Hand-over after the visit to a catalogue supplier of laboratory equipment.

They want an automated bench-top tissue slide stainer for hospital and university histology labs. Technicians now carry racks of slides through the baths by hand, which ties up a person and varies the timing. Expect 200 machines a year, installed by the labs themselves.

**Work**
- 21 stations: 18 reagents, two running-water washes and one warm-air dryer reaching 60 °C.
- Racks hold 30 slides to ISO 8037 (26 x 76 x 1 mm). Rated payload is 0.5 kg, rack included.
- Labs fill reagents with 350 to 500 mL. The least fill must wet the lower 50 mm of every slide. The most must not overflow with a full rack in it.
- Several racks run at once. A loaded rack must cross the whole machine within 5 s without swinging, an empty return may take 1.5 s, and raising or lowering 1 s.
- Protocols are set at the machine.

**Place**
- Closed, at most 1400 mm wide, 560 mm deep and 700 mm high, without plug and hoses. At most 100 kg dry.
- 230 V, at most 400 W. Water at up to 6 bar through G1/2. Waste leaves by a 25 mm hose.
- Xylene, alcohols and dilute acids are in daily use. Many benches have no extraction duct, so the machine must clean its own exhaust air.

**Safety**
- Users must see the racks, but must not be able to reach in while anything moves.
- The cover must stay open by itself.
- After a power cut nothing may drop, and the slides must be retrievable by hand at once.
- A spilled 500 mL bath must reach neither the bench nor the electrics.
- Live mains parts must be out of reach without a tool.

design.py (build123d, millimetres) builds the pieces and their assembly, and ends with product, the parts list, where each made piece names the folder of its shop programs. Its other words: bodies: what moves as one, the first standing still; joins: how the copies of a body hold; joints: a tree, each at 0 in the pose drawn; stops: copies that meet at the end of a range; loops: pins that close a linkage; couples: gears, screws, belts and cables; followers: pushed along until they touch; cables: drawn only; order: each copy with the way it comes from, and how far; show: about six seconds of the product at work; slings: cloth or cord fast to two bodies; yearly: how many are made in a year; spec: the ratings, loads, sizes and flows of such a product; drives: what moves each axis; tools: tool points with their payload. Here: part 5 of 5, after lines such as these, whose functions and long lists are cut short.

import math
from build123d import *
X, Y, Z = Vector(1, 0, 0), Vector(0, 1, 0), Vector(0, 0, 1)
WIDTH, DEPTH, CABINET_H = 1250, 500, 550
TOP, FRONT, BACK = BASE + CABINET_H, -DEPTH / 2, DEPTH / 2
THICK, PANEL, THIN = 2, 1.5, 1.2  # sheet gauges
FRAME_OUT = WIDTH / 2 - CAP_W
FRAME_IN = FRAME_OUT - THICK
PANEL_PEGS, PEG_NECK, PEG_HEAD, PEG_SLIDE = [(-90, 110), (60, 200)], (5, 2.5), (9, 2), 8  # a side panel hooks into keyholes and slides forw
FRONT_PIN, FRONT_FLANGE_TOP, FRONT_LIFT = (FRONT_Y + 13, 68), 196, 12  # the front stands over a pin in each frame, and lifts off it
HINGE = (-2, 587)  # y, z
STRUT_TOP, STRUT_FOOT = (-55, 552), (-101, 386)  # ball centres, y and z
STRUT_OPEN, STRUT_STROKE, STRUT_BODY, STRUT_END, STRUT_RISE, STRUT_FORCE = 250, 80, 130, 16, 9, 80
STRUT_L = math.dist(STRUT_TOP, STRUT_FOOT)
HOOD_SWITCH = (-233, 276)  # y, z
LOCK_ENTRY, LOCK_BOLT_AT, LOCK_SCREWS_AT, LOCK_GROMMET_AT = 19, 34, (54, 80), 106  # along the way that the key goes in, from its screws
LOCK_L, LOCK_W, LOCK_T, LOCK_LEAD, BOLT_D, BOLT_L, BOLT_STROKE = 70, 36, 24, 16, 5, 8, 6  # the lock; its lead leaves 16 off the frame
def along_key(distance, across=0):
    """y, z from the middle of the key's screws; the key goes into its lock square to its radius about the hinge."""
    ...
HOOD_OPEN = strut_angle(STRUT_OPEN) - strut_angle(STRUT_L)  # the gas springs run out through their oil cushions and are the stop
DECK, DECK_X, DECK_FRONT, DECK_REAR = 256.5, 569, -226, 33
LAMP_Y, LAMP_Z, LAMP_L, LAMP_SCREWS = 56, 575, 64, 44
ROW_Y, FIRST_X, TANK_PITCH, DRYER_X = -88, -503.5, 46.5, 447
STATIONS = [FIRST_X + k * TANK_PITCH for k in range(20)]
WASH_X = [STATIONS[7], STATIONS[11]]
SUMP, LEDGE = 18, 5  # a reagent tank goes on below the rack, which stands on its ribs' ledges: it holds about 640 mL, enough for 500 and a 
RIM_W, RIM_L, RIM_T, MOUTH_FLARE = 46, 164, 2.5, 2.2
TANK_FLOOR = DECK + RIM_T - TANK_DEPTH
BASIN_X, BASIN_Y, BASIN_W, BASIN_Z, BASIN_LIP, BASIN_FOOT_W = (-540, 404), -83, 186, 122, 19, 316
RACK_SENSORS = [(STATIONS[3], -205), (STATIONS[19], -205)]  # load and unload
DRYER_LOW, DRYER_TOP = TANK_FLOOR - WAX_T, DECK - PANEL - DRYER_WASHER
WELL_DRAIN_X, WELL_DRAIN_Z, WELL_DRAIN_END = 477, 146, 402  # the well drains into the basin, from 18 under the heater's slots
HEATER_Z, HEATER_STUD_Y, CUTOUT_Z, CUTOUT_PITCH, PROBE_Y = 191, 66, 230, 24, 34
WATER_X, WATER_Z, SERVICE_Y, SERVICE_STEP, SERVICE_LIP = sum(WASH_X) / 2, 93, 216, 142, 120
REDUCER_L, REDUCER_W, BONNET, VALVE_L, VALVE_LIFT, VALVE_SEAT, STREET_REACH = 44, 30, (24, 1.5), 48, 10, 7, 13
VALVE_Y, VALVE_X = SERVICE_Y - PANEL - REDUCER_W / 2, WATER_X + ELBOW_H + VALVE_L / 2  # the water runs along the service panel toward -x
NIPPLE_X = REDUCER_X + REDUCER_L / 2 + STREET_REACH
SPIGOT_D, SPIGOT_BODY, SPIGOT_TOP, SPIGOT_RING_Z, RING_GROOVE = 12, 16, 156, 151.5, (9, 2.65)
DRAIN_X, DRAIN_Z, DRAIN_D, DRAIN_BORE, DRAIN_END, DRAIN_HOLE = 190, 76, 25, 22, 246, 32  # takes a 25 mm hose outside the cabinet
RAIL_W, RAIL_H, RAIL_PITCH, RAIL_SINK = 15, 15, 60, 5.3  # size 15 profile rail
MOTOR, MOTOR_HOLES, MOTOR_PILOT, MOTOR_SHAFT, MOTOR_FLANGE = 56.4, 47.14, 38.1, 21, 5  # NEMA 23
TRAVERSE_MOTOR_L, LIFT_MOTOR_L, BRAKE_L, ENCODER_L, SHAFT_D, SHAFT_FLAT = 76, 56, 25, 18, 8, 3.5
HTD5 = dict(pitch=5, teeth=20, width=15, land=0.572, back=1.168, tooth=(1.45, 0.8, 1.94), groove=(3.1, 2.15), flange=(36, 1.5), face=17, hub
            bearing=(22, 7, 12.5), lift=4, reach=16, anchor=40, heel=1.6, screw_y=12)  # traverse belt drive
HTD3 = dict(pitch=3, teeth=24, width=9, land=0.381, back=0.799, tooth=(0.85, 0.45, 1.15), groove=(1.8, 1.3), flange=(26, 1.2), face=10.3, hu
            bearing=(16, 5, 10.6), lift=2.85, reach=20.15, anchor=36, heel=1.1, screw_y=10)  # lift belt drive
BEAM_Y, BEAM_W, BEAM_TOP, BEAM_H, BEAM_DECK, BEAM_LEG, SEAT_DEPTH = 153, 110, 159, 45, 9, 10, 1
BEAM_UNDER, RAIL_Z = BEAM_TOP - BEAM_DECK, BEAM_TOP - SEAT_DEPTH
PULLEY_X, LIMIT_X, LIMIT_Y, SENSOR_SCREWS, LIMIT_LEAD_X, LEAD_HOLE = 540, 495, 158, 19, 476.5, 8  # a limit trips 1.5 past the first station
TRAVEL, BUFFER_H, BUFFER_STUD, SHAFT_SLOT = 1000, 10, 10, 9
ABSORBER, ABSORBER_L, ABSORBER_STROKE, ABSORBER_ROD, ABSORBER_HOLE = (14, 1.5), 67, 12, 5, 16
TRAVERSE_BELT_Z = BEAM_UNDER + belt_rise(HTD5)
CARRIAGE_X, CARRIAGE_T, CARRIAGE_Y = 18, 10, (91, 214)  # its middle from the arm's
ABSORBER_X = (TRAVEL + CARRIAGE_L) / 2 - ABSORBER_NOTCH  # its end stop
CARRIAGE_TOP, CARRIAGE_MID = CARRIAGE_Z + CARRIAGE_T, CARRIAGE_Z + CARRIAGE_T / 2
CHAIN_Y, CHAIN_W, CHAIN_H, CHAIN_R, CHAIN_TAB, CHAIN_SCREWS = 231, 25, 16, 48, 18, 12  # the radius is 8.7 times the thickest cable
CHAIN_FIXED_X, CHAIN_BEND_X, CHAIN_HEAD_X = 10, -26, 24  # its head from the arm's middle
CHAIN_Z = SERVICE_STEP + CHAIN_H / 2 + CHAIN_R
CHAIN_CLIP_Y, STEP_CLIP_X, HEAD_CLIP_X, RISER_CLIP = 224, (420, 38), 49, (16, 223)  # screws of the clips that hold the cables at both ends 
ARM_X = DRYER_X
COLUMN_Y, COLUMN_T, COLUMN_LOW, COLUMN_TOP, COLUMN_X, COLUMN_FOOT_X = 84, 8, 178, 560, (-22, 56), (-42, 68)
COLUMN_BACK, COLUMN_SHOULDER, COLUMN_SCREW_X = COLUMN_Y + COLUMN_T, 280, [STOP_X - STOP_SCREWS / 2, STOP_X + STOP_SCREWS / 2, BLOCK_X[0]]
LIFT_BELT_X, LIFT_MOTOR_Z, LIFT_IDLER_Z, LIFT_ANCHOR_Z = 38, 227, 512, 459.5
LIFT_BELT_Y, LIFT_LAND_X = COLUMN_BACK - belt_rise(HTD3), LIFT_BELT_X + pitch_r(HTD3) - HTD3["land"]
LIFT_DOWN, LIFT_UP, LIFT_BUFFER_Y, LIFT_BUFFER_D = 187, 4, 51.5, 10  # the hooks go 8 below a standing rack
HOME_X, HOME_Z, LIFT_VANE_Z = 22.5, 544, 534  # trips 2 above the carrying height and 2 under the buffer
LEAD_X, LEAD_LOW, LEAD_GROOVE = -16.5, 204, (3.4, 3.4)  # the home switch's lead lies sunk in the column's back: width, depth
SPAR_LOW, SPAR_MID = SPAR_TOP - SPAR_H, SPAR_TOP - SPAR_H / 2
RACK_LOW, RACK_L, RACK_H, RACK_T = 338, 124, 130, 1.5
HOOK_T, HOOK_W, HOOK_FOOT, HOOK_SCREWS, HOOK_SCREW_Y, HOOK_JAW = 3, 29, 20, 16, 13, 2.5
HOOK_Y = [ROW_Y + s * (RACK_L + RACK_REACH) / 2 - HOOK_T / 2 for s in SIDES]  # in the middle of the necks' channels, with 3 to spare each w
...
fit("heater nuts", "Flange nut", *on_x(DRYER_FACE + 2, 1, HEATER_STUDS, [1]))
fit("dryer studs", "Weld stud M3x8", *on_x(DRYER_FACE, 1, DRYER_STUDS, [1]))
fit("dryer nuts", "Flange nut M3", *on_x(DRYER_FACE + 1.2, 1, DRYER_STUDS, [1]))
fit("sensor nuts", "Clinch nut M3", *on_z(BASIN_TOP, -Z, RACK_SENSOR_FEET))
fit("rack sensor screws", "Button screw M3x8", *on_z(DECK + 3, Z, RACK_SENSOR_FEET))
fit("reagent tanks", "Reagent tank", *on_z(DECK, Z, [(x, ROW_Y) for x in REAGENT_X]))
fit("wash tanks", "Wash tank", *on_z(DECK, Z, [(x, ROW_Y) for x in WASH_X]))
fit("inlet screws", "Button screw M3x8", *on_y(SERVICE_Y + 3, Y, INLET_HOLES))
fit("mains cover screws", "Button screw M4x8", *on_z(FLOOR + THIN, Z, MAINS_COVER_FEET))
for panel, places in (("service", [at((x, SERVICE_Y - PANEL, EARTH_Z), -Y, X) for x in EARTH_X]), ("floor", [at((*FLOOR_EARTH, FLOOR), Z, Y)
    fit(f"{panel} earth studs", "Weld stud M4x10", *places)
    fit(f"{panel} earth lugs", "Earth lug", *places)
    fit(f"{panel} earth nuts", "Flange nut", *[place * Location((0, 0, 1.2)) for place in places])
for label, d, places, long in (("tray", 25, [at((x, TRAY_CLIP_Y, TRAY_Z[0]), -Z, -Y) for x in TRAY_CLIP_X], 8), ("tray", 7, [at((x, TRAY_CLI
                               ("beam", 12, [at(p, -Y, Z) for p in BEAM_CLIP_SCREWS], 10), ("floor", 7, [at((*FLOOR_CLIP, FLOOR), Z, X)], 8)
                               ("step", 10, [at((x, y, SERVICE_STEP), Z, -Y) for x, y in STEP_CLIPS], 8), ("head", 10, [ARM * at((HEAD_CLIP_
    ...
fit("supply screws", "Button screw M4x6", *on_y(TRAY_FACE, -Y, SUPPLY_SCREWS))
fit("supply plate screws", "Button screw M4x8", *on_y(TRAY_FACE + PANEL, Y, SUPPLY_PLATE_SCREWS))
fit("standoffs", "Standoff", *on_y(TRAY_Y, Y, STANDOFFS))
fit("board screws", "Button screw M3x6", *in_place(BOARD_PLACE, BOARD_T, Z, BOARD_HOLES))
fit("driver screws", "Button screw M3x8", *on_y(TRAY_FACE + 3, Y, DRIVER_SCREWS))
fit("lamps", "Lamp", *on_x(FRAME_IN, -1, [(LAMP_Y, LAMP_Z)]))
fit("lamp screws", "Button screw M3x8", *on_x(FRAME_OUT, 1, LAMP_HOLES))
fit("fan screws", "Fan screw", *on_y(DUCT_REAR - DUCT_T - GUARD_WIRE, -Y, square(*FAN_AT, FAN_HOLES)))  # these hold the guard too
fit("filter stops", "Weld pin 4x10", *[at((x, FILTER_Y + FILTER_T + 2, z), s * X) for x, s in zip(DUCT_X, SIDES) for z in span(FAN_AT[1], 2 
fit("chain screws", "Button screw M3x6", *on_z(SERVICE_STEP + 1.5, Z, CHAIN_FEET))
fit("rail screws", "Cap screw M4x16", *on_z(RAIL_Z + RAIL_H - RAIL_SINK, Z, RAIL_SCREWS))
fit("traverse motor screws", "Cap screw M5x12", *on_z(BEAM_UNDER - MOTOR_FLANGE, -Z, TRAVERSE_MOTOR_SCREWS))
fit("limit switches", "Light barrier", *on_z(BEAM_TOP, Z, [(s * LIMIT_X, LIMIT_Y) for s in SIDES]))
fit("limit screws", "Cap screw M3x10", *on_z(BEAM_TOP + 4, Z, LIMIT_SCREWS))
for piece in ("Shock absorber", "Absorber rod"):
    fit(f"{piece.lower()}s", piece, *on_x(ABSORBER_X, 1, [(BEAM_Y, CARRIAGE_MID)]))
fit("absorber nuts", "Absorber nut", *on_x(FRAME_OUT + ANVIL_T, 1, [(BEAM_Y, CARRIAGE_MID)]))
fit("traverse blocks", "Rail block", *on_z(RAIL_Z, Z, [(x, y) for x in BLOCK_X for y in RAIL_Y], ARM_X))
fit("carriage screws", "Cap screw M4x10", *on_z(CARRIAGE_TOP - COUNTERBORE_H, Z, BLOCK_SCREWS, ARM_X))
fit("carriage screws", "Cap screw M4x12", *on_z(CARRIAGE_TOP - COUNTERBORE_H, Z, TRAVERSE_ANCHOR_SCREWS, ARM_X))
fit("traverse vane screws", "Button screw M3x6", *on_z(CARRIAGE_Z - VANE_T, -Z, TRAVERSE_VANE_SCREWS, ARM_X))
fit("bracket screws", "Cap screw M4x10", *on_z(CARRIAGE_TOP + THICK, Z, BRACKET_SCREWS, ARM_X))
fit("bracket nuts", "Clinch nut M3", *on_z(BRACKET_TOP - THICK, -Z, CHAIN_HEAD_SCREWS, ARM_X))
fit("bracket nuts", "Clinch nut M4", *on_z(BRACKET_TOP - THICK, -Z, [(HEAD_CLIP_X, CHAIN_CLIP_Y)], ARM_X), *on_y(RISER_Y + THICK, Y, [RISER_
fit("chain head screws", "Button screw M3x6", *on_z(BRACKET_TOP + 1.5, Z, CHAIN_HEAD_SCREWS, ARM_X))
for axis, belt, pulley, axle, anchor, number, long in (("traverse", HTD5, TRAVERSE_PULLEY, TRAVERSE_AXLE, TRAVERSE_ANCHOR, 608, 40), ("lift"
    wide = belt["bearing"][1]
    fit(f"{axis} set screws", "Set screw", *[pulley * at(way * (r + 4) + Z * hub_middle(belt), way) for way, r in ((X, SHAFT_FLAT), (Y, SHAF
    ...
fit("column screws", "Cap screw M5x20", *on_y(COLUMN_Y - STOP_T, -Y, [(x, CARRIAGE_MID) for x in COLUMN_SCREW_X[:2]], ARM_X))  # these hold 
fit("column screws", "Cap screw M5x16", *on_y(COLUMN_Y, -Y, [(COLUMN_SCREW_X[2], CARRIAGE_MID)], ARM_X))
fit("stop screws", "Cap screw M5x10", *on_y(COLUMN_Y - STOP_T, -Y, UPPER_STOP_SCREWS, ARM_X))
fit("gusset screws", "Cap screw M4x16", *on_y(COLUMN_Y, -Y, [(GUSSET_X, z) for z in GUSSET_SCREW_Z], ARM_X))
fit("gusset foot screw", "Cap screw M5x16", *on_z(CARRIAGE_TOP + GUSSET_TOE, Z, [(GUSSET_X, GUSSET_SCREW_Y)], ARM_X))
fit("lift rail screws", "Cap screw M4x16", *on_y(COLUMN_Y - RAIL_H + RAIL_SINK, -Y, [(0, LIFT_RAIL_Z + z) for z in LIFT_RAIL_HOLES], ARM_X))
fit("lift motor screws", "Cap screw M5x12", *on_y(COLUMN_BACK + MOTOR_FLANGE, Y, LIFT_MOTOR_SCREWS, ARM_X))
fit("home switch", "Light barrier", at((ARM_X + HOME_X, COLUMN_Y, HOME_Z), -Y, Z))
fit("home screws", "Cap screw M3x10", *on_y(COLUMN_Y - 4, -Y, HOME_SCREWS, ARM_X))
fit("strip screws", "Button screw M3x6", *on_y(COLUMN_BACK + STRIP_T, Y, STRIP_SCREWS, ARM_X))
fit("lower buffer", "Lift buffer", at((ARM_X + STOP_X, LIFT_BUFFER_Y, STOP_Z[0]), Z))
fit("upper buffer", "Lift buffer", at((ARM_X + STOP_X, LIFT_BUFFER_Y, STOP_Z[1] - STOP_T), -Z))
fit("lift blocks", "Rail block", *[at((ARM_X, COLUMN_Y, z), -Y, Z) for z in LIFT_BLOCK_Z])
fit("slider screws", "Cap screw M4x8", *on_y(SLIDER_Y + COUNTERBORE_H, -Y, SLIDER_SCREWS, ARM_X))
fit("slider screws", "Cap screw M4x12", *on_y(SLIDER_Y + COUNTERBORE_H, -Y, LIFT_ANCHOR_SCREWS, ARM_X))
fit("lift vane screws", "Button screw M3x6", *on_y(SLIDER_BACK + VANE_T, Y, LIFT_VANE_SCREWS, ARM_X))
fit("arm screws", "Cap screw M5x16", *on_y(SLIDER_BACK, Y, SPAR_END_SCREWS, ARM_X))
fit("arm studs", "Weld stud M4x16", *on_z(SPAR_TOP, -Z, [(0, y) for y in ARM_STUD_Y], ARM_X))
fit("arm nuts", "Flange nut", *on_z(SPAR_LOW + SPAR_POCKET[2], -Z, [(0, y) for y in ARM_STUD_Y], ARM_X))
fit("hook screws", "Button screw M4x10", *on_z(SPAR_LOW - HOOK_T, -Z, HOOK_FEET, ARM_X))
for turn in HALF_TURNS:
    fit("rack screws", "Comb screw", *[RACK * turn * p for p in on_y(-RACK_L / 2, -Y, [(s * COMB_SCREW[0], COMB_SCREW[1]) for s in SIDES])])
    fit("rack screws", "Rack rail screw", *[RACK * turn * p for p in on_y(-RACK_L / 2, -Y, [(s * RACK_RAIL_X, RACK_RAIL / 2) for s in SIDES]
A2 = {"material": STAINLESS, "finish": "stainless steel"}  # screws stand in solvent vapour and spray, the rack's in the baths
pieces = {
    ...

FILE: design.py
    **{name: {"bought": f"{standard} {name.split()[-1]}", **A2} for kind, standard in (("Cap screw", "ISO4762"), ("Button screw", "ISO7380")) for name in PLACES if name.startswith(kind)},
    "Fan screw": {"bought": "TAPPING 5.5x9.5"},
    "Comb screw": {"bought": "TAPPING 2.9x9.5", **A2},
    "Rack rail screw": {"bought": "TAPPING 2.2x9.5", **A2},
}


def both(piece):
    return [f"{piece}-1", f"{piece}-2"]


def joined(how, parts, *hosts):
    """Each of the parts with each host."""
    return [[part, host, how] for part in copies(*parts) for host in hosts]


def paired(how, parts, hosts):
    return [[part, host, how] for part, host in zip(copies(*parts), copies(*hosts))]


ENDS = (("right", 1, 1), ("left", -1, 2))  # name, side, and the number of its copies
CROSS_TUBES = [*both("Plinth cross tube"), "Plinth cross tube-3"]
CLINCHED = {"floor nuts": "Floor", "right frame nuts": "Right end frame", "left frame nuts": "Left end frame", "service nuts": "Service panel",
            "tray nuts": "Electronics tray", "standoffs": "Electronics tray", "sensor nuts": "Deck", "bracket nuts": "Chain bracket"}
bodies = {
    "frame": ["Floor-1"],
    "carriage": copies("Carriage plate-1", "traverse blocks", "carriage screws", "Traverse belt anchor-1", "Traverse belt cap-1", "traverse belt screws", "Vane-1", "traverse vane screws",
                       "Chain bracket-1", "bracket nuts", "bracket screws", "chain head screws", "Column-1", "column screws", "Gusset-1", "gusset screws", "gusset foot screw", "Lift rail-1", "lift rail screws",
                       "Lift motor-1", "Lift brake-1", "Lift encoder-1", "lift motor screws", "Lift belt-1", "Lift idler sleeve-1", "lift inner rings", "lift idler washer", "lift idler screw",
                       "Nut M5-1", "home switch", "home screws", *both("Lift stop"), "stop screws", "lower buffer", "upper buffer",
                       "Lead strip-1", "strip screws", "head clips", "head clip screws", "riser clips", "riser clip screws"),
    "arm": copies("Slider-1", "lift blocks", "slider screws", "Lift belt anchor-1", "Lift belt cap-1", "lift belt screws", "Vane-2", "lift vane screws", "Arm beam-1", "arm screws",
                  "Arm cover-1", "arm studs", "arm nuts", *both("Hook"), "hook screws"),
    "rack": copies(*both("Rack end"), *both("Rack comb"), *both("Rack rail"), "rack screws"),
    **{f"{axis} rotor": copies(f"{axis.title()} rotor-1", f"{axis.title()} pulley-1", f"{axis} set screws") for axis in ("traverse", "lift")},
    **{f"{axis} idler": copies(f"{axis.title()} idler-1", f"{axis} outer rings") for axis in ("traverse", "lift")},
    "hood": copies("Hood-1", "Window-1", "Window tape-1", *both("Hood rib"), "hinge bushes", "Magnet-1", "catches", "top studs of struts", "strut top nuts", "Lock key-1", "key screws", "key nuts"),
    **{f"{side} strut {part}": [f"Gas spring {part}-{n}"] for side, _, n in ENDS for part in ("tube", "rod")},
    **{f"{side} absorber": [f"Absorber rod-{n}"] for side, _, n in ENDS},
    "lock": ["Lock bolt-1"],
    "lid": ["Tank lid-1"],
    "valve": ["Valve plunger-1"],
}

joins = [
    *joined("weld", [*both("Plinth side tube"), *CROSS_TUBES, "Floor-1"], *both("Plinth long tube")),
    *joined("weld", ["Floor-1"], *CROSS_TUBES),
    *paired("press", ["tube plugs"], [f"Plinth side tube-{n}" for n in (1, 1, 2, 2)]),
    *paired("crimp", ["rivet nuts"], 2 * both("Plinth long tube")),
    *[join for label, host in CLINCHED.items() for join in joined("press", [label], f"{host}-1")],  # self-clinching: the sheet flows into their undercut
    *paired("press", ["cleat nuts"], both("Front cleat")),
    *[join for side, _, n in ENDS for join in (
        *joined("press", [f"{side} wall angle nuts"], f"Wall angle-{n}"),
        *joined("press", [f"{side} tray angle nuts", f"{side} tray angle studs"], f"Tray angle-{n}"),
        *joined("glue", [f"{side} cap posts"], f"{side.title()} end cap-1"),
        *paired("press", [f"{side} inserts"], [f"{side} cap posts"]),  # knurled, and melted in with a hot tip
        *joined("weld", [f"{side} panel posts", f"{side} panel pegs"], f"{side.title()} side panel-1"),
        *joined("weld", [f"{side} front pin", f"Front cleat-{n}"], f"{side.title()} end frame-1"),
        *joined("weld", [f"{side} fascia studs"], f"{side.title()} fascia-1"))],
    *joined("weld", ["top studs"], "Top cover-1"),
    *joined("weld", ["wall studs"], "Chamber wall-1"),
    *[join for panel, host in (("service", "Service panel-1"), ("floor", "Floor-1"), ("rear", "Rear panel-1")) for join in joined("weld", [f"{panel} earth studs"], host)],
    *joined("weld", ["Chamber wall-1", "filter stops"], "Fume duct-1"),
    ["Filter seal-1", "Fume duct-1", "press"],
    ["Filter seal-1", "Carbon filter-1", "glue"],  # bonded as sold
    *joined("weld", [*both("Bezel cheek"), "Screen bezel-1"], "Front panel-1"),
    *joined("weld", [*both("Bezel cheek"), "screen studs"], "Screen bezel-1"),
    *joined("glue", [*both("Hood seal"), "Finger cup-1"], "Front panel-1"),
    *joined("weld", both("Hood rib"), "Hood-1"),
    *joined("glue", ["Window tape-1"], "Hood-1", "Window-1"),
    *joined("glue", ["catches"], "Hood-1"),
    *joined("glue", ["Panel PC-1", "Screen gasket-1"], "Touch screen-1"),  # bonded as sold
    ["Magnet-1", "Hood rib-1", "glue"],
    *paired("press", ["hinge bushes"], both("Hood rib")),
    *joined("weld", ["Basin end-1", "Right basin end-1", *both("Wash spigot"), "Drain stub-1"], "Basin-1"),
    ["Drain pipe-1", "Drain stub-1", "weld"],
    ["Dryer kerb-1", "Deck-1", "weld"],
    *joined("weld", ["Dryer floor-1", "Dryer pipe-1"], "Dryer stub-1"),
    *joined("weld", ["long cover studs"], "Long deck cover-1"),
    *joined("weld", ["short cover studs"], "Short deck cover-1"),
    *joined("weld", ["Dryer wall-1", "Heater wall-1", "wax tray stops"], "Dryer floor-1"),
    *joined("weld", ["Dryer wall-1", "heater studs", "dryer studs"], "Heater wall-1"),
    ["Wax tray-1", "Dryer floor-1", "rests"],
    *joined("press", ["Feed tube-1", *both("Branch tube")], "Push-in tee-1"),  # a push-in fitting holds its tube by a toothed collet and seals it with an O-ring
    *paired("press", ["Feed tube-1", *both("Branch tube")], ["Valve elbow-1", *both("Push-in elbow")]),
    *joined("rests", ["reagent tanks", "wash tanks"], "Deck-1"),
    *joined("press", ["traverse outer rings"], "Traverse idler-1"),
    *joined("press", ["lift outer rings"], "Lift idler-1"),
    *joined("weld", ["arm studs"], "Arm cover-1"),
]


def joint(name, kind, on, moves, place, axis, **more):
    return {"name": name, "type": kind, "on": on, "moves": moves, "at": list(place), "axis": list(axis), **more}


TRAVERSE_RANGE = [s * TRAVEL / 2 - ARM_X - CARRIAGE_X for s in (-1, 1)]
STRUT_OUT = STRUT_OPEN - STRUT_L

joints = [
    joint("traverse", "slide", "frame", "carriage", (ARM_X + CARRIAGE_X, BEAM_Y, RAIL_Z + RAIL_H), X, range=TRAVERSE_RANGE),
    joint("lift", "slide", "carriage", "arm", (ARM_X, COLUMN_Y - RAIL_H, LIFT_ANCHOR_Z), Z, range=[-LIFT_DOWN, LIFT_UP]),
    joint("traverse rotor", "hinge", "frame", "traverse rotor", TRAVERSE_PULLEY.position, Z),
    joint("traverse idler", "hinge", "frame", "traverse idler", (-PULLEY_X, BEAM_Y, TRAVERSE_BELT_Z), Z),
    joint("lift rotor", "hinge", "carriage", "lift rotor", LIFT_PULLEY.position, -Y),
    joint("lift idler", "hinge", "carriage", "lift idler", (ARM_X + LIFT_BELT_X, LIFT_BELT_Y, LIFT_IDLER_Z), -Y),
    joint("hood", "hinge", "frame", "hood", (0, *HINGE), -X, range=[0, HOOD_OPEN], holds_by=["Gas spring tube-1", "Gas spring rod-1"]),  # both springs outweigh it at every angle, and the magnets hold it shut
    *[joint(f"{side} strut swing", "hinge", "hood", f"{side} strut tube", (s * STRUT_X, *STRUT_TOP), X) for side, s, _ in ENDS],
    *[joint(f"{side} strut stroke", "slide", f"{side} strut tube", f"{side} strut rod", (s * STRUT_X, *STRUT_FOOT), STRUT_WAY, range=[STRUT_OUT - STRUT_STROKE, STRUT_OUT]) for side, s, _ in ENDS],
    # The rack has no guide: it hangs loose in the hooks' notches and may swing, and the arm leaves it in any tank
    joint("rack", "slide", "arm", "rack", (ARM_X, ROW_Y, SPAR_LOW - HOOK_DROP), Z, range=[0, LIFT_DOWN + TANK_FLOOR - RACK_LOW + 0.2], lifts_off=True),
    *[joint(f"{side} absorber", "slide", "frame", f"{side} absorber", (s * ABSORBER_X, BEAM_Y, CARRIAGE_MID), s * X, range=[0, ABSORBER_STROKE], holds_by=[f"Shock absorber-{n}", f"Absorber rod-{n}"])
      for side, s, n in ENDS],  # its own spring pushes the rod out
    joint("lock", "slide", "frame", "lock", (FRAME_IN - BOLT_Z, *along_key(LOCK_BOLT_AT)), X, range=[0, BOLT_STROKE], holds_by=["Guard lock-1", "Lock bolt-1"]),  # its coil shoots the bolt, its own spring draws it
    joint("lid", "slide", "frame", "lid", (STATIONS[1], ROW_Y, DECK + RIM_T), Z, range=[0, 60], loose=True),
    joint("valve", "slide", "frame", "valve", VALVE.position, -Y, range=[0, VALVE_LIFT], holds_by=["Inlet valve-1", "Valve plunger-1"]),  # the valve's own spring shuts it, its coil opens it
]

stops = [
    *[{"joint": "traverse", "at": end, "between": ["Carriage plate-1", absorber]} for end, absorber in zip(TRAVERSE_RANGE[::-1], copies("shock absorbers"))],
    *[{"joint": "lift", "at": end, "between": ["Slider-1", buffer]} for end, buffer in zip((-LIFT_DOWN, LIFT_UP), copies("lower buffer", "upper buffer"))],
    {"joint": "hood", "at": 0, "between": ["Catch magnet-1", "Front panel-1"]},
    {"joint": "hood", "at": HOOD_OPEN, "between": ["Gas spring rod-1", "Gas spring tube-1"]},
]

couples = [couple for axis, belt in (("traverse", HTD5), ("lift", HTD3)) for name in [axis.title()] for couple in (
    {"follows": f"{axis} rotor", "drive": axis, "ratio": 360 / (belt["pitch"] * belt["teeth"]), "between": [f"{name} pulley-1", f"{name} belt anchor-1"], "belt": f"{name} belt-1"},
    {"follows": f"{axis} idler", "drive": f"{axis} rotor", "between": [f"{name} idler-1", f"{name} pulley-1"], "belt": f"{name} belt-1"})]


def put(*labels, way=None, travel=30, **more):
    step = {"put": copies(*labels), **more}
    return [step if way is None else {**step, "from": list(way), "travel": travel}]


def fasten(*labels, travel=20):
    """For each of these sets, a step for each way that its copies go in."""
    ways = {}
    for label in labels:
        for name in copies(label):
            ways.setdefault((label, tuple(round(v, 4) + 0 for v in SEATS[name].z_dir)), []).append(name)
    return [{"put": names, "from": list(way), "travel": travel} for (_, way), names in ways.items()]


def reach_in(*labels, travel=14):
    """Small parts at the end frames, brought in through the open hood or the open rear."""
    steps = []
    for name in copies(*labels):
        first = SEATS[name].z_dir * travel
        start = SEATS[name].origin + first
        moves = [first, X * (math.copysign(HAND_X, start.X) - start.X), Y * max(HAND_Y - start.Y, 0)]
        steps += put(name, path=[list(move) for move in moves if move.length])
    return steps


def group(name, *steps):
    return [{"group": name, "steps": [step for some in steps for step in some]}]


def drive_groups(axis, way):
    """A motor with its pulley, and an idler on its bearings and sleeve; way points from the plate to the belt."""
    name, (inner, outer) = axis.title(), [copies(f"{axis} {ring} rings") for ring in ("inner", "outer")]
    unit = [f"{name} {part}-1" for part in ("motor", "rotor", "encoder", "brake") if f"{name} {part}" in pieces]
    return [*group(f"{axis} motor", put(*unit), put(f"{name} pulley-1", way=way), fasten(f"{axis} set screws")),
            *group(f"{axis} idler", put(f"{name} idler-1"), *[put(*rings, way=way) for rings in zip(inner, outer)], put(f"{name} idler sleeve-1", way=-way))]


HAND_X, HAND_Y = 530, 60
SCREEN_BACK = -Plane(SCREEN_PLACE).z_dir
order = [step for steps in (
    put("Plinth long tube-1"), put(*CROSS_TUBES, way=-Y), put("Plinth long tube-2", way=-Y), put(*both("Plinth side tube"), way=Z, travel=40),
    group("floor", put("Floor-1"), fasten("floor nuts", "floor earth studs")), put("@floor", way=Z),
    fasten("tube plugs"), put("rivet nuts", way=-Z), put("feet", way=-Z), fasten("floor earth lugs", "floor earth nuts", "floor clips", "floor clip screws"),
    group("water inlet", put("Pressure reducer-1"), put("Street elbow-1", way=X), put("Inlet valve-1", "Valve plunger-1", way=-X), put("Valve elbow-1", way=-X), put("Feed tube-1", way=-Y)),
    group("service panel", put("Service panel-1"), fasten("service nuts", travel=12), fasten("service earth studs", "service earth lugs", "service earth nuts"), put("Mains inlet-1", way=Y, travel=45), fasten("inlet screws"),
          put("Drain grommet-1", way=-Y), put("@water inlet", way=-Y, travel=40), put("Reducer nut-1", "Inlet nipple-1", way=Y, travel=40)),
    put("@service panel", way=Z, travel=60), fasten("service screws"),
    group("mains cover", put("Mains cover-1"), put("Mains grommet-1", way=-Y)), put("@mains cover", way=Z, travel=70), fasten("mains cover screws"),
    *[steps for side, s, n in ENDS for steps in (
        group(f"{side} cleat", put(f"Front cleat-{n}"), put(copies("cleat nuts")[n - 1], way=-Z)),
        group(f"{side} frame", put(f"{side.title()} end frame-1"), fasten(f"{side} frame nuts", f"{side} front pin"), put(f"@{side} cleat", way=-s * X)),
        group(f"{side} wall angle", put(f"Wall angle-{n}"), fasten(f"{side} wall angle nuts")),
        group(f"{side} tray angle", put(f"Tray angle-{n}"), fasten(f"{side} tray angle nuts"), put(f"{side} tray angle studs", way=Y)),
        group(f"{side} absorber", put(f"Shock absorber-{n}", f"Absorber rod-{n}")))],
    drive_groups("traverse", Z),
    group("carriage", put("Carriage plate-1"), put("Vane-1", way=-Z), fasten("traverse vane screws")),
    group("bracket", put("Chain bracket-1"), fasten("bracket nuts")),
    group("beam", put("Rail beam-1"), put(*both("Traverse rail"), way=Z), fasten("rail screws"), put("@traverse motor", way=-Z, travel=80), fasten("traverse motor screws", travel=100),
          put("@traverse idler", way=Z), put("Tension block-1", way=-Z, travel=50), fasten("traverse idler washer"), fasten("traverse idler screw", travel=50),
          put("Traverse belt-1", in_place="threaded"), put("Traverse belt anchor-1", path=[[0, 4, 0], [0, 0, 40]]), put("Traverse belt cap-1", way=Z), fasten("traverse belt screws", travel=12), fasten("limit switches", "limit screws"),
          put("traverse blocks", way=X, travel=200), put("@carriage", way=Z), fasten("carriage screws"), put("@bracket", way=Z), fasten("bracket screws")),
    # The beam lies on a block against the left frame; the right frame is drawn up to it, and only then screwed to the floor
    put("@left frame", way=-X, travel=40), fasten("left frame screws", travel=200), put("@beam", way=X, travel=60), put("Absorber plate-2", way=-X), fasten("left beam screws"), put("Jack screw-1", way=-X),
    put("@right frame", way=X, travel=40), put("Absorber plate-1", way=X), fasten("right beam screws"), fasten("right frame screws", travel=200),
    *[put(f"@{side} absorber", way=s * X, travel=60) for side, s, _ in ENDS], fasten("absorber nuts", travel=40), fasten("step clips", "step clip screws", "riser clips", "riser clip screws"),
    put("Drag chain-1", way=Z, travel=130), fasten("chain screws", "chain head screws", travel=10),  # its fixed end is screwed down before the chain is rolled over it
    fasten("head clips", "head clip screws"), *[put(f"@{side} tray angle", way=-s * X) for side, s, _ in ENDS], fasten("tray screws"),
    group("supply", put("Power supply-1"), put("Supply plate-1", way=-Y), fasten("supply screws")),
    group("tray", put("Electronics tray-1"), fasten("tray nuts"), put("standoffs", way=-Y), put("Control board-1", *both("Motor driver"), way=Y), put("@supply", way=Y), fasten("board screws", "supply plate screws", "driver screws")),
    put("@tray", way=-Y, travel=450), fasten("tray stud nuts"), *[put(f"@{side} wall angle", way=-Y, travel=400) for side, _, _ in ENDS], fasten("wall screws"),
    group("duct", put("Fume duct-1"), fasten("filter stops"), put("Exhaust fan-1", way=Y), put("Fan guard-1", way=-Y, travel=150), fasten("fan screws", travel=150)),
    group("cassette", put("Carbon filter-1", "Filter seal-1")),
    group("wall", put("Chamber wall-1"), fasten("wall studs", "lamp grommets"), put("@duct", way=Y)),
    put("@wall", way=-Y, travel=500), fasten("wall stud nuts", travel=12), put("@cassette", way=-Y, travel=80), fasten("lamps", "lamp screws"), fasten("harness grommets", "chain grommet", "switch grommet"),
    *[put(label, path=[[0, 0, -45], [0, 130, 0]]) for label in ("tray clips", "tray clip screws")], fasten("beam clips", "beam clip screws"),
    drive_groups("lift", -Y),
    group("arm cover", put("Arm cover-1"), fasten("arm studs")),
    group("arm", put("Arm beam-1"), put("@arm cover", way=Z), fasten("arm nuts"), put("Slider-1", way=Y), fasten("arm screws"), put("Vane-2", way=Y), fasten("lift vane screws")),
    *[group(f"{end} stop", put(f"Lift stop-{n}"), fasten(f"{end} buffer")) for n, end in enumerate(("lower", "upper"), 1)],
    group("column", put("Column-1"), put("Lift rail-1", way=-Y), fasten("lift rail screws"), put("lift blocks", way=Z, travel=200), put("@upper stop", way=-Y), fasten("stop screws"), put("Gusset-1", way=Y), fasten("gusset screws"),
          put("@lift motor", way=Y, travel=40), fasten("lift motor screws", travel=110), put("@lift idler", way=-Y), put("Nut M5-1", way=Y), fasten("lift idler washer"), fasten("lift idler screw", travel=35),
          fasten("home switch", "home screws"), put("Lead strip-1", way=Y), fasten("strip screws"),
          put("Lift belt-1", in_place="threaded"), put("Lift belt anchor-1", path=[[-3, 0, 0], [0, -40, 0]]), put("Lift belt cap-1", way=X), fasten("lift belt screws"),
          put("@arm", way=-Y), fasten("slider screws"), put(*both("Hook"), way=-Z), fasten("hook screws")),
    put("@column", way=-Y, travel=460), put("@lower stop", way=-Y), fasten("column screws", "gusset foot screw"),
    group("dryer drain", put("Dryer stub-1"), put("Dryer pipe-1", way=-X)),
    group("dryer", put("Dryer floor-1"), fasten("wax tray stops"), put("@dryer drain", way=-Z), put("Heater wall-1", way=Z), put("Dryer wall-1", way=Z, travel=110), fasten("heater studs", "dryer studs", "dryer washers")),
    group("manifold", put("Push-in tee-1"), put("Branch tube-1", way=-X), put("Branch tube-2", way=X), put("Push-in elbow-1", way=-X), put("Push-in elbow-2", way=X)),
    group("drain", put("Drain stub-1"), put("Drain pipe-1", way=Y)),
    *[group(f"{size} cover", put(f"{size.title()} deck cover-1"), fasten(f"{size} cover studs")) for size in ("long", "short")],
    group("float", put("Float switch-1"), put("Float seal-1", way=X)),
    group("deck", put("Deck-1"), put("Dryer kerb-1", way=Z), fasten("sensor nuts")),
    group("wet deck", put("Basin-1"), put("Basin end-1", way=-X), put("Right basin end-1", way=X), put("Dryer grommet-1", way=X), put(*both("Wash spigot"), way=-Z, travel=60), put(*both("O-ring"), way=Z),
          put("@float", way=-X), put("Thin nut M12-1", way=X), put("@manifold", way=-Z), put("@drain", way=-Z), put("@deck", way=Z, travel=60), put("@dryer", path=[[14, 0, 0], [0, 0, -30]]),
          fasten("deck screws", "deck nuts"), fasten("lug nuts", travel=150), put("Thermal cut-out-1", "Dryer probe-1", way=X), fasten("dryer nuts"), put("Dryer heater-1", "Dryer blower-1", way=X), fasten("heater nuts"),
          put("@long cover", way=Z), put("@short cover", way=Z), fasten("cover nuts"), put(*both("Rack sensor"), way=Z), fasten("rack sensor screws")),
    # The drain pipe slides into its grommet, and a hand at the open front leads the feed tube into the tee
    put("@wet deck", path=[[0, -34, 0], [0, 0, 8], [0, -520, 0]]), fasten("basin screws", travel=250),
    put("reagent tanks", "wash tanks", way=Z, travel=125 + SUMP), put("Wax tray-1", path=[[0, 0, 125], [0, -300, 0]]), put("Tank lid-1", way=Z),
    *[group(f"{side} fascia", put(f"{side.title()} fascia-1"), fasten(f"{side} fascia studs")) for side, _, _ in ENDS],
    group("front", put("Front panel-1"), put("Screen bezel-1", way=Y, travel=60), put("Bezel cheek-1", way=-X), put("Bezel cheek-2", way=X), fasten("screen studs"), put("Panel PC-1", "Touch screen-1", "Screen gasket-1", way=SCREEN_BACK),
          fasten("screen nuts"), put("@right fascia", way=-Y), put("@left fascia", way=-Y), fasten("fascia nuts", travel=12), put(*both("Hood seal"), way=Z), put("Finger cup-1", way=Y)),
    put("@front", path=[[0, 0, FRONT_LIFT], [0, -120, 0]]), fasten("front screws"), put("Hood switch-1", way=X), put("Thin nut M8-1", way=-X),
    group("rack", put("Rack end-1"), put(*both("Rack comb"), *both("Rack rail"), way=Y), put("Rack end-2", way=Y), fasten("rack screws")),
    put("@rack", path=[[0, 0, 3], [-2, 0, 2], [-50, 0, 0], [0, -300, 0]]),
    group("hood", put("Hood-1"), put("Hood rib-1", way=X), put("Hood rib-2", way=-X), *[put(layer, way=(Y - Z).normalized(), travel=60) for layer in ("Window tape-1", "Window-1")],
          put("Magnet-1", way=X), put("Lock key-1", way=-X), fasten("key screws", "key nuts", "catches"), *[put(f"{piece}-{n}", way=s * X) for piece in ("Hinge bush", "Hinge block") for _, s, n in ENDS]),
    put("@hood", way=(0, -0.8, 0.6), travel=400), fasten("hinge screws", travel=12),
    put("Guard lock-1", "Lock bolt-1", path=[list(Plane(LOCK).x_dir * 30), [-40, 0, 0], [0, 170, 0]]), fasten("lock screws"),  # set to the key of the shut hood
    *[steps for side, s, n in ENDS for steps in (
        group(f"{side} strut", put(*[f"{piece}-{n}" for piece in ("Gas spring tube", "Gas spring rod", "Short ball stud", "Long ball stud")]), put(f"Strut spacer-{n}", way=s * X)),
        put(f"@{side} strut", path=[[-35 * s, 0, 0], [0, 110, 0]]), put(f"Thin nut M6-{n}", path=[[4 * s, 0, 0], [0, 0, -60], [0, 90, 0], [-40 * s, 0, 0]]), put(f"Lock nut M6-{n}", way=s * X))],
    *[steps for side, s, _ in ENDS for steps in (
        group(f"{side} cap", put(f"{side.title()} end cap-1"), put(f"{side} cap posts", way=-s * X, travel=60), fasten(f"{side} inserts")),
        put(f"@{side} cap", way=s * X, travel=60), reach_in(f"{side} cap screws"),
        group(f"{side} panel", put(f"{side.title()} side panel-1"), put(f"{side} panel posts", f"{side} panel pegs", way=-s * X, travel=50)),
        put(f"@{side} panel", path=[[0, PEG_SLIDE, 0], [60 * s, 0, 0]]), reach_in(f"{side} panel screws"))],
    group("top", put("Top cover-1"), fasten("top studs")),
    put("@top", way=Z), reach_in("top nuts", travel=30),
    group("rear", put("Rear panel-1"), fasten("rear earth studs", "rear earth lugs", "rear earth nuts")),
    put("@rear", way=Y, travel=70), fasten("rear screws"),
) for step in steps]


def lead(d, colour, corners):
    """A cable along corners, each rounded."""
    points = [Vector(p) for p in corners]
    ways = [(b - a).normalized() for a, b in zip(points, points[1:])]
    through = [["frame", list(points[0]), list(ways[0])]]
    for k, (before, after) in enumerate(zip(ways, ways[1:]), 1):
        back = 3.3 * d * math.tan(math.radians(before.get_angle(after)) / 2)
        through += [["frame", list(points[k] - before * back), list(before)]] + [["frame", list(points[k] + after * back), list(after)]] * (back > 0.1)
    return {"d": d, "finish": f"{colour} rubber", "through": through + [["frame", list(points[-1]), list(ways[-1])]]}


def board_plug(name):
    return (BOARD_PLACE * Location((*BOARD_PLUGS[name], BOARD_T))).position


def driver_plug(axis, k):
    """k counts power, signals, encoder, motor."""
    x, z = DRIVERS_AT[axis]
    return Vector(x + 24 * k - 36, TRAY_FACE + 18, z - 46.5)


def terminal(k):
    """k counts the supply's terminals upward: L, N, earth, three minus, three plus."""
    return Vector(SUPPLY_AT[0] + 90.5, TRAY_FACE + PANEL + 18, SUPPLY_AT[1] + 9.5 * (k - 4))


def through_clip(d, k):
    """The middle of the bundle in a cable clip."""
    return (PLACES[f"Cable clip {d}"][k] * Location((0, 0, P_CLIP[d][1] + d / 2))).position


def lanes(*rings):
    """Places in a bundle, from each ring's radius and count."""
    return [(r * math.cos(2 * math.pi * k / n), r * math.sin(2 * math.pi * k / n)) for r, n in rings for k in range(n)]


(UPPER_Y, UPPER_Z), (LOWER_Y, LOWER_Z) = GROMMETS
CAVITY_X = 600  # the harness inside a side panel
(_, UNDER_Y, UNDER_Z), MAINS_FLOOR, MAINS_TRAY = through_clip(12, 0), through_clip(7, -1), through_clip(7, 1)
LANES, BEAM_LANES, CORES = iter(lanes((0, 1), (5.2, 6), (10.2, 12))), iter(lanes((3.5, 5))), lanes((1.6, 3))


def harness(start, exit_at):
    """From a plug on the tray, out through the right end frame and in again at exit_at (y, z, share of the bundle's spread)."""
    (u, v), (y, z, spread) = next(LANES), exit_at
    head = [start, (start.X, UPPER_Y + u, start.Z), (start.X, UPPER_Y + u, UPPER_Z + v)] if start.Y < TRAY_Y + 15 else \
        [start, start - Z * 30, (start.X, UPPER_Y + u, UPPER_Z + 40), (start.X, UPPER_Y + u, UPPER_Z + v)]
    x = CAVITY_X + v / 2
    return head + [(x, UPPER_Y + u, UPPER_Z + v), (x, y + u * spread, z + v * spread)]


def under_deck(d, colour, start, x, *rest):
    """Down the harness, along the beam's clips to x, and on through rest."""
    corners = harness(start, (LOWER_Y, LOWER_Z, 1))
    _, y, z = corners[-1]
    if x > BEAM_CLIP_X[0]:
        return lead(d, colour, [*corners, (x, y, z), *rest])
    u, v = next(BEAM_LANES)
    return lead(d, colour, [*corners, (545, y, z), *[(along, UNDER_Y + u, UNDER_Z + v) for along in (BEAM_CLIP_X[0] + 40, x)], *rest])

def up_the_chain(d, colour, start, across, corner, packed, *rest):
    """Down the harness, through two clips, the drag chain and two more clips; across is its place in the chain, corner in the grommet, packed in the clips."""
    y, z = (a + 3 * b for a, b in zip(CHAIN_GROMMET, corner))
    lane, low, high = CHAIN_Y + across, CHAIN_Z - CHAIN_R, CHAIN_Z + CHAIN_R
    shift, down = Vector(0, *packed), (through_clip(10, 3) - through_clip(10, 2) + X * (HEAD_CLIP_X - RISER_CLIP[0])).normalized()
    first, fixed_end, head = (through_clip(10, k) + shift for k in range(3))
    riser = through_clip(10, 3) + shift - down * 2 * shift.dot(down)  # the bundle turns back round the bracket's end
    turn, back = head + X * 5, Vector(head.X + 5, riser.Y, riser.Z)
    fixed = lead(d, colour, [*harness(start, (y, z, 0)), (540, y, z), first + X * 30, first, fixed_end - X * 5])
    chain = [((CHAIN_FIXED_X - 12, lane, low), -X), ((CHAIN_BEND_X, lane, low), -X), ((CHAIN_BEND_X - CHAIN_R, lane, CHAIN_Z), Z), ((CHAIN_BEND_X, lane, high), X)]
    moving = [((ARM_X + CHAIN_HEAD_X - 12, lane, high), X), (head - X * 5, X), (turn, X), ((turn + back) / 2 + X * (back - turn).length / 2, down)]
    tail = lead(d, colour, [back, (rest[0][0], riser.Y, riser.Z), *rest])["through"]
    through = [[body, list(point), list(way)] for body, points in (("frame", chain), ("carriage", moving + [point[1:] for point in tail])) for point, way in points]
    return {**fixed, "through": fixed["through"] + through}


def to_lift_unit(depth, reach, x):
    """Into a socket on the lift motor's left side."""
    socket = (LIFT_MOTOR * Location((0, reach, -depth))).position
    return [(x, socket.Y, socket.Z), socket]


def mains_core(colour, start, away, k):
    """Both bare ends of a core of the mains cable: from its lug into the sheath, and out of it to the supply's terminal k."""
    (u, v), end = CORES[k], terminal(k)
    x, low, high = end.X + 25 + 8 * k, MAINS_WAY[0] + (u, 0, v), MAINS_WAY[-1] + (0, u, v)
    return [lead(2.6, colour, [start, start + away * 15, low + Y * 25, low]), lead(2.6, colour, [high, (x, UPPER_Y, high.Z), (x, end.Y, end.Z), end])]


def lug_end(name):
    return SEATS[name].from_local_coords((0, -20, 2.25))


def across_tray(d, colour, name, *rest, y=172):
    start = board_plug(name)
    return lead(d, colour, [start, (start.X, y, start.Z), *rest])


def to_driver(d, colour, name, axis, k):
    end, z = driver_plug(axis, k), 400 - 8 * (2 * axis + k)
    return across_tray(d, colour, name, (55, 172, z), (end.X, end.Y, z), end)


def from_supply(colour, k, v):
    start, end = terminal(k), board_plug("supply") + (0, 12, v)
    return lead(3.5, colour, [start, start + X * 30, (end.X - 40, 172, end.Z), (end.X, 172, end.Z), end])


INLET_PINS = [Vector(INLET_AT[0] + 12, SERVICE_Y - 32, INLET_AT[1] + z) for z in (-9, 9, 0)]  # L, N, earth
INLET_LUG, SUPPLY_LUG, CHASSIS_LUG, FLOOR_LUG, REAR_LUG = map(lug_end, copies("service earth lugs", "floor earth lugs", "rear earth lugs"))
MAINS_MOUTH = Vector(MAINS_GROMMET[0], MAINS_COVER_Y, MAINS_GROMMET[1])  # the sheath ends inside the cover
MAINS_WAY = [MAINS_MOUTH + Y * 12, MAINS_MOUTH - Y * 8, MAINS_FLOOR + Y * 10, MAINS_FLOOR - Y * 16, (-548, LOWER_Y + 8, LOWER_Z - 2), *[(-CAVITY_X, y, z) for y, z in GROMMETS[::-1]],
             (-555, UPPER_Y, UPPER_Z), (-525, MAINS_TRAY.Y, MAINS_TRAY.Z), MAINS_TRAY + X * 20]
VALVE_PLUG, FLOAT_TAIL = (VALVE * Location((-24, 0, 38))).position, (FLOAT * Location((0, 0, 14))).position
PC_SOCKET = (SCREEN_PLACE * Location((-90, 2, -18))).position
MOTOR_SOCKET, ENCODER_SOCKET = [(TRAVERSE_MOTOR * Location((0, y, z - TRAVERSE_MOTOR_L))).position for y, z in ((MOTOR / 2 + 6, 7), (26, -9))]
HEATER_PLUG, BLOWER_LEAD = [(HEATER * Location(p)).position for p in ((27, 38, -18), (20, 0, -41))]
LIMIT_LEAD_Z, LEAD_Y, LEAD_TOP = BEAM_TOP + 9.5, COLUMN_BACK - LEAD_GROOVE[1] / 2, COLUMN_TOP + 14
LOCK_TAIL = (LOCK * Location((LOCK_ENTRY + LOCK_L, 0, LOCK_LEAD))).position

# Rails: mains 230 V 1.8 A, from the switched and fused inlet, under its screwed cover, to the supply's covered terminals (brown, blue).
#   The inlet's earth has a stud of its own on the service panel; other studs lead it on to the supply, the floor and the rear panel, and the frames and the tray meet these on bare screw lands.
#   24 V 14.6 A from the supply to the control board (red, black, 2.5 mm2), fused there: drives 7.5 A, heater 7.5 A, all else 2 A. 5 V 1 A from the board's converter for its logic.
#   24 V for both drivers' power stages, the brake (with its own 1.1 A fuse) and the heater passes two relays in series: the hood switch feeds one coil, the guard lock's contact the other.
#   The controller reads both switches and the rail behind each relay at every opening, and starts nothing if they disagree. A resistor charges the drivers before the second relay closes.
#   The hood is locked while the arm moves. Asked to open it, the controller ends the move at its usual rate, drops both relays and only then draws the bolt, so that no rack is set swinging.
#   If a switch opens all the same, the controller brakes the arm (0.18 s from full speed); capacitors hold the relays in for 0.27 s at least, then the drives are cut and the brake falls in.
#   A chopper on the board burns the drives' braking energy (10.5 J, 100 W at first) in 6 ohm, and holds the rail under 26.5 V. After a loss of mains the carriage coasts into a shock absorber.
#   The drivers' logic and the encoders stay fed through the signal cables, so the arm keeps its place.
# Traverse motor (4.2 A) and encoder: first driver (6 A), 4 x 0.75 mm2 and 6 x 0.14 mm2, down the right side panel.
# Lift motor (3 A) and encoder: second driver, the same cables, through the drag chain; with them the brake (0.3 A, board output) and the home switch (board input). All four are chain cables.
# Board inputs, 2 or 3 x 0.14 mm2 each: both limit switches, both rack sensors, hood switch, float switch, dryer probe. Each driver has a power and a signal cable from the board.
# Board outputs: heater (4.2 A, MOSFET, 2 x 0.75 mm2, in series with the cut-out), blower, exhaust fan, inlet valve, both lamps (0.25 A each at most). The panel PC takes 24 V and RS-485.
# Guard lock: solenoid (0.13 A, board output) and contact (board input), 4 x 0.14 mm2, on the board's only five-way plug.
# Float switch, dryer probe and hood switch have plugs of a smaller series, so that none of them goes onto an output.
# The five power plugs (supply, traverse, lift, heater, cut-out) are each keyed differently, so that none fits another's socket.
cables = [
    under_deck(5.5, "black", driver_plug(0, 3), MOTOR_SOCKET.X, MOTOR_SOCKET - Y * 25, MOTOR_SOCKET),
    under_deck(4.5, "grey", driver_plug(0, 2), ENCODER_SOCKET.X, ENCODER_SOCKET - Y * 25, ENCODER_SOCKET),
    up_the_chain(5.5, "black", driver_plug(1, 3), -1.6, (-1, 1), (-1.8, 1.3), *to_lift_unit(LIFT_MOTOR_L - 7, MOTOR / 2 + 6, ARM_X - 18)),
    up_the_chain(4.5, "grey", driver_plug(1, 2), 8.2, (1, -1), (2.2, -1.6), *to_lift_unit(LIFT_MOTOR_L + BRAKE_L + 9, 26, ARM_X - 25)),
    under_deck(5, "grey", board_plug("screen"), PC_SOCKET.X - 20, PC_SOCKET - X * 20, PC_SOCKET),
    up_the_chain(3.5, "black", board_plug("brake"), 3.6, (1, 1), (2.4, 2), *to_lift_unit(LIFT_MOTOR_L + 16, 29, ARM_X - 12)),
    up_the_chain(3, "grey", board_plug("home"), -6.6, (-1, -1), (-1.3, -3.1), (ARM_X + LEAD_X, LEAD_Y, LEAD_LOW), (ARM_X + LEAD_X, LEAD_Y, LEAD_TOP),
                 (ARM_X + HOME_X, COLUMN_Y - 12, LEAD_TOP), (ARM_X + HOME_X, COLUMN_Y - 12, HOME_Z + 3.5)),
    under_deck(4.5, "red", board_plug("heater"), HEATER_PLUG.X, HEATER_PLUG - Z * 25, HEATER_PLUG),
    under_deck(4.5, "red", board_plug("cut-out"), DRYER_FACE + 48, (DRYER_FACE + 48, -20, CUTOUT_Z + 4), (DRYER_FACE + 48, ROW_Y, CUTOUT_Z + 4), (DRYER_FACE + 20, ROW_Y, CUTOUT_Z + 4)),
    under_deck(3, "black", board_plug("blower"), BLOWER_LEAD.X, BLOWER_LEAD - Z * 22, BLOWER_LEAD),
    under_deck(3, "grey", board_plug("probe"), DRYER_FACE + 3, (DRYER_FACE + 3, 0, CUTOUT_Z), (DRYER_FACE + 3, DRYER_STUDS[-1][0] + 20, CUTOUT_Z)),
    under_deck(3.5, "black", board_plug("valve"), VALVE_X, (VALVE_X, 120, UNDER_Z), VALVE_PLUG + (0, -30, 22), VALVE_PLUG + Z * 22, VALVE_PLUG),
    under_deck(4, "grey", board_plug("float"), FLOAT_TAIL.X + 18, FLOAT_TAIL + X * 18, FLOAT_TAIL),
    *[under_deck(3, "grey", board_plug(f"{side} limit"), s * LIMIT_LEAD_X, (s * LIMIT_LEAD_X, 120, UNDER_Z), (s * LIMIT_LEAD_X, LIMIT_Y, BEAM_UNDER - 16),
                 (s * LIMIT_LEAD_X, LIMIT_Y, LIMIT_LEAD_Z), (s * (LIMIT_X - 3.5), LIMIT_Y, LIMIT_LEAD_Z)) for side, s, _ in ENDS],
    *[under_deck(3, "grey", board_plug(name), x, (x, y, UNDER_Z), (x, y, DECK)) for name, (x, y) in zip(("load", "unload"), RACK_SENSORS)],
    under_deck(4, "grey", board_plug("hood"), 535, (535, *SWITCH_GROMMET), (CAVITY_X + 8, *SWITCH_GROMMET), (CAVITY_X + 8, *HOOD_SWITCH), (FRAME_OUT + 20, *HOOD_SWITCH)),
    under_deck(4, "grey", board_plug("lock"), 548, (548, *LOCK_GROMMETS[0]), *[(CAVITY_X - 6, *way) for way in LOCK_GROMMETS], (LOCK_TAIL.X, *LOCK_GROMMETS[1]), LOCK_TAIL),
    *[across_tray(4, "white", f"{side} lamp", (board_plug(f"{side} lamp").X + 20 * s, 180, LAMP_Z), (s * LAMP_GROMMET_X, 180, LAMP_Z), (s * LAMP_GROMMET_X, LAMP_Y + 20, LAMP_Z), (s * (FRAME_IN - 12), LAMP_Y + 20, LAMP_Z), y=180)
      for side, s, _ in ENDS],
    across_tray(3, "black", "exhaust", (FAN_AT[0] - FAN, BACK - 14, FAN_AT[1]), (FAN_AT[0] - FAN / 2, BACK - 14, FAN_AT[1]), y=205),
    *[to_driver(d, colour, f"{name} {kind}", axis, k) for axis, name in enumerate(("traverse", "lift")) for k, (d, colour, kind) in enumerate(((5, "red", "power"), (4.5, "grey", "signals")))],
    from_supply("red", 7, 2.5), from_supply("black", 5, -2.5),
    lead(7, "grey", MAINS_WAY),  # the sheathed mains cable, 3 x 1 mm2, up the left side panel
    *mains_core("brown", INLET_PINS[0], -Y, 0), *mains_core("blue", INLET_PINS[1], -Y, 1), *mains_core("green", SUPPLY_LUG, -Z, 2),
    lead(2.6, "green", [INLET_PINS[2], INLET_PINS[2] - Y * 20, INLET_LUG + (0, -45, -16), INLET_LUG - Z * 16, INLET_LUG]),
    lead(2.6, "green", [CHASSIS_LUG, CHASSIS_LUG - Z * 18, FLOOR_LUG + X * 18, FLOOR_LUG]),
    lead(2.6, "green", [terminal(2), terminal(2) + X * 55, (REAR_LUG.X - 15, 190, REAR_LUG.Z - 45), REAR_LUG - Z * 45, REAR_LUG]),  # with slack to lay the panel down
]


def carry(start, end):
    return {"move": {"traverse": end - ARM_X}, "seconds": round(2 * math.sqrt(abs(end - start) / CARRY), 2)}


def lift(z, seconds):
    return {"move": {"lift": z}, "seconds": seconds}


DIP = TANK_FLOOR - RACK_LOW + 4  # the rack hangs just clear of the tank's floor
CARRY = 320  # mm/s2 with a rack on the hooks: it would start to rock on its necks at 490
product = {
    "name": "Linear tissue slide stainer",
    "yearly": 200,
    "pieces": pieces,
    "bodies": bodies,
    "joins": joins,
    "joints": joints,
    "stops": stops,
    "loops": [{"between": [f"{side} strut rod", "frame"], "at": [s * STRUT_X, *STRUT_FOOT], "axis": [1, 0, 0]} for side, s, _ in ENDS],
    "couples": couples,
    "followers": [{"joint": "rack", "between": ["Rack rail-1", "Wax tray-1"], "toward": -1},  # the rack stands on a tank's floor while the hooks go on down and step out
                  *[{"joint": f"{side} absorber", "between": [f"Absorber rod-{n}", "Carriage plate-1"], "toward": -1} for side, _, n in ENDS]],
    "slings": [["Drag chain-1", "frame", "carriage"]],  # a chain of links that rolls off at a fixed radius and never comes taut
    # A stepper's pull falls with its speed: the traverse keeps its rating to 1.4 m/s, and has about two thirds of it left at 2 m/s
    "drives": [{"joint": "traverse", "by": ["Traverse motor-1", "Traverse rotor-1"], "rated": 40, "peak": 60, "speed": 2000},
               {"joint": "lift", "by": ["Lift motor-1", "Lift rotor-1"], "rated": 35, "peak": 52, "speed": 400, "brake": True}],
    "tools": [{"on": "Hook-2", "at": [ARM_X, ROW_Y, SPAR_LOW - HOOK_DROP], "payload_kg": 0.5}],
    "cables": cables,
    "order": order,
    "show": [{"light": True, "seconds": 0.2}, {"move": {"lock": BOLT_STROKE}, "seconds": 0.1}, carry(DRYER_X, STATIONS[8]), lift(DIP, 0.6), lift(DIP + 20, 0.15), lift(DIP, 0.15), lift(0, 0.6), carry(STATIONS[8], WASH_X[0]), lift(DIP, 0.6), lift(0, 0.6),
             {"move": {"lock": 0}, "seconds": 0.1}, {"move": {"hood": HOOD_OPEN}, "seconds": 1}],
    "spec": {"size": [WIDTH, DEPTH, TOP], "grams": 90000, "volts": 230, "watts": 400, "hot": {"Dryer heater-1": 80},
             "loads": [{"on": "Hook-2", "newtons": 52, "way": [0, 0, -1], "at": [ARM_X, HOOK_Y[1] + HOOK_T / 2, SPAR_LOW - HOOK_DROP]}],  # the lift's peak force, if a rack jams
             "mates": [["Rail beam-1", "NEMA 23"], ["Column-1", "NEMA 23"]],
             "flows": [{"of": "water", "bar": 6, "in": [NIPPLE_X, SERVICE_Y + 18, WATER_Z], "out": [x, FEED_Y, SPIGOT_TOP - 2], "open": {"valve": VALVE_LIFT}, "shut": {"valve": 0}, "bore": 5} for x in WASH_X]
             + [{"of": "water", "bar": 0, "in": [DRAIN_X, ROW_Y, BASIN_Z - 4], "out": [DRAIN_X, DRAIN_END - 3, DRAIN_Z], "bore": 18},
                {"of": "water", "bar": 0, "in": [WELL_DRAIN_X, ROW_Y, DRYER_LOW - 3], "out": [WELL_DRAIN_END + 3, ROW_Y, WELL_DRAIN_Z], "bore": 8}]},
}
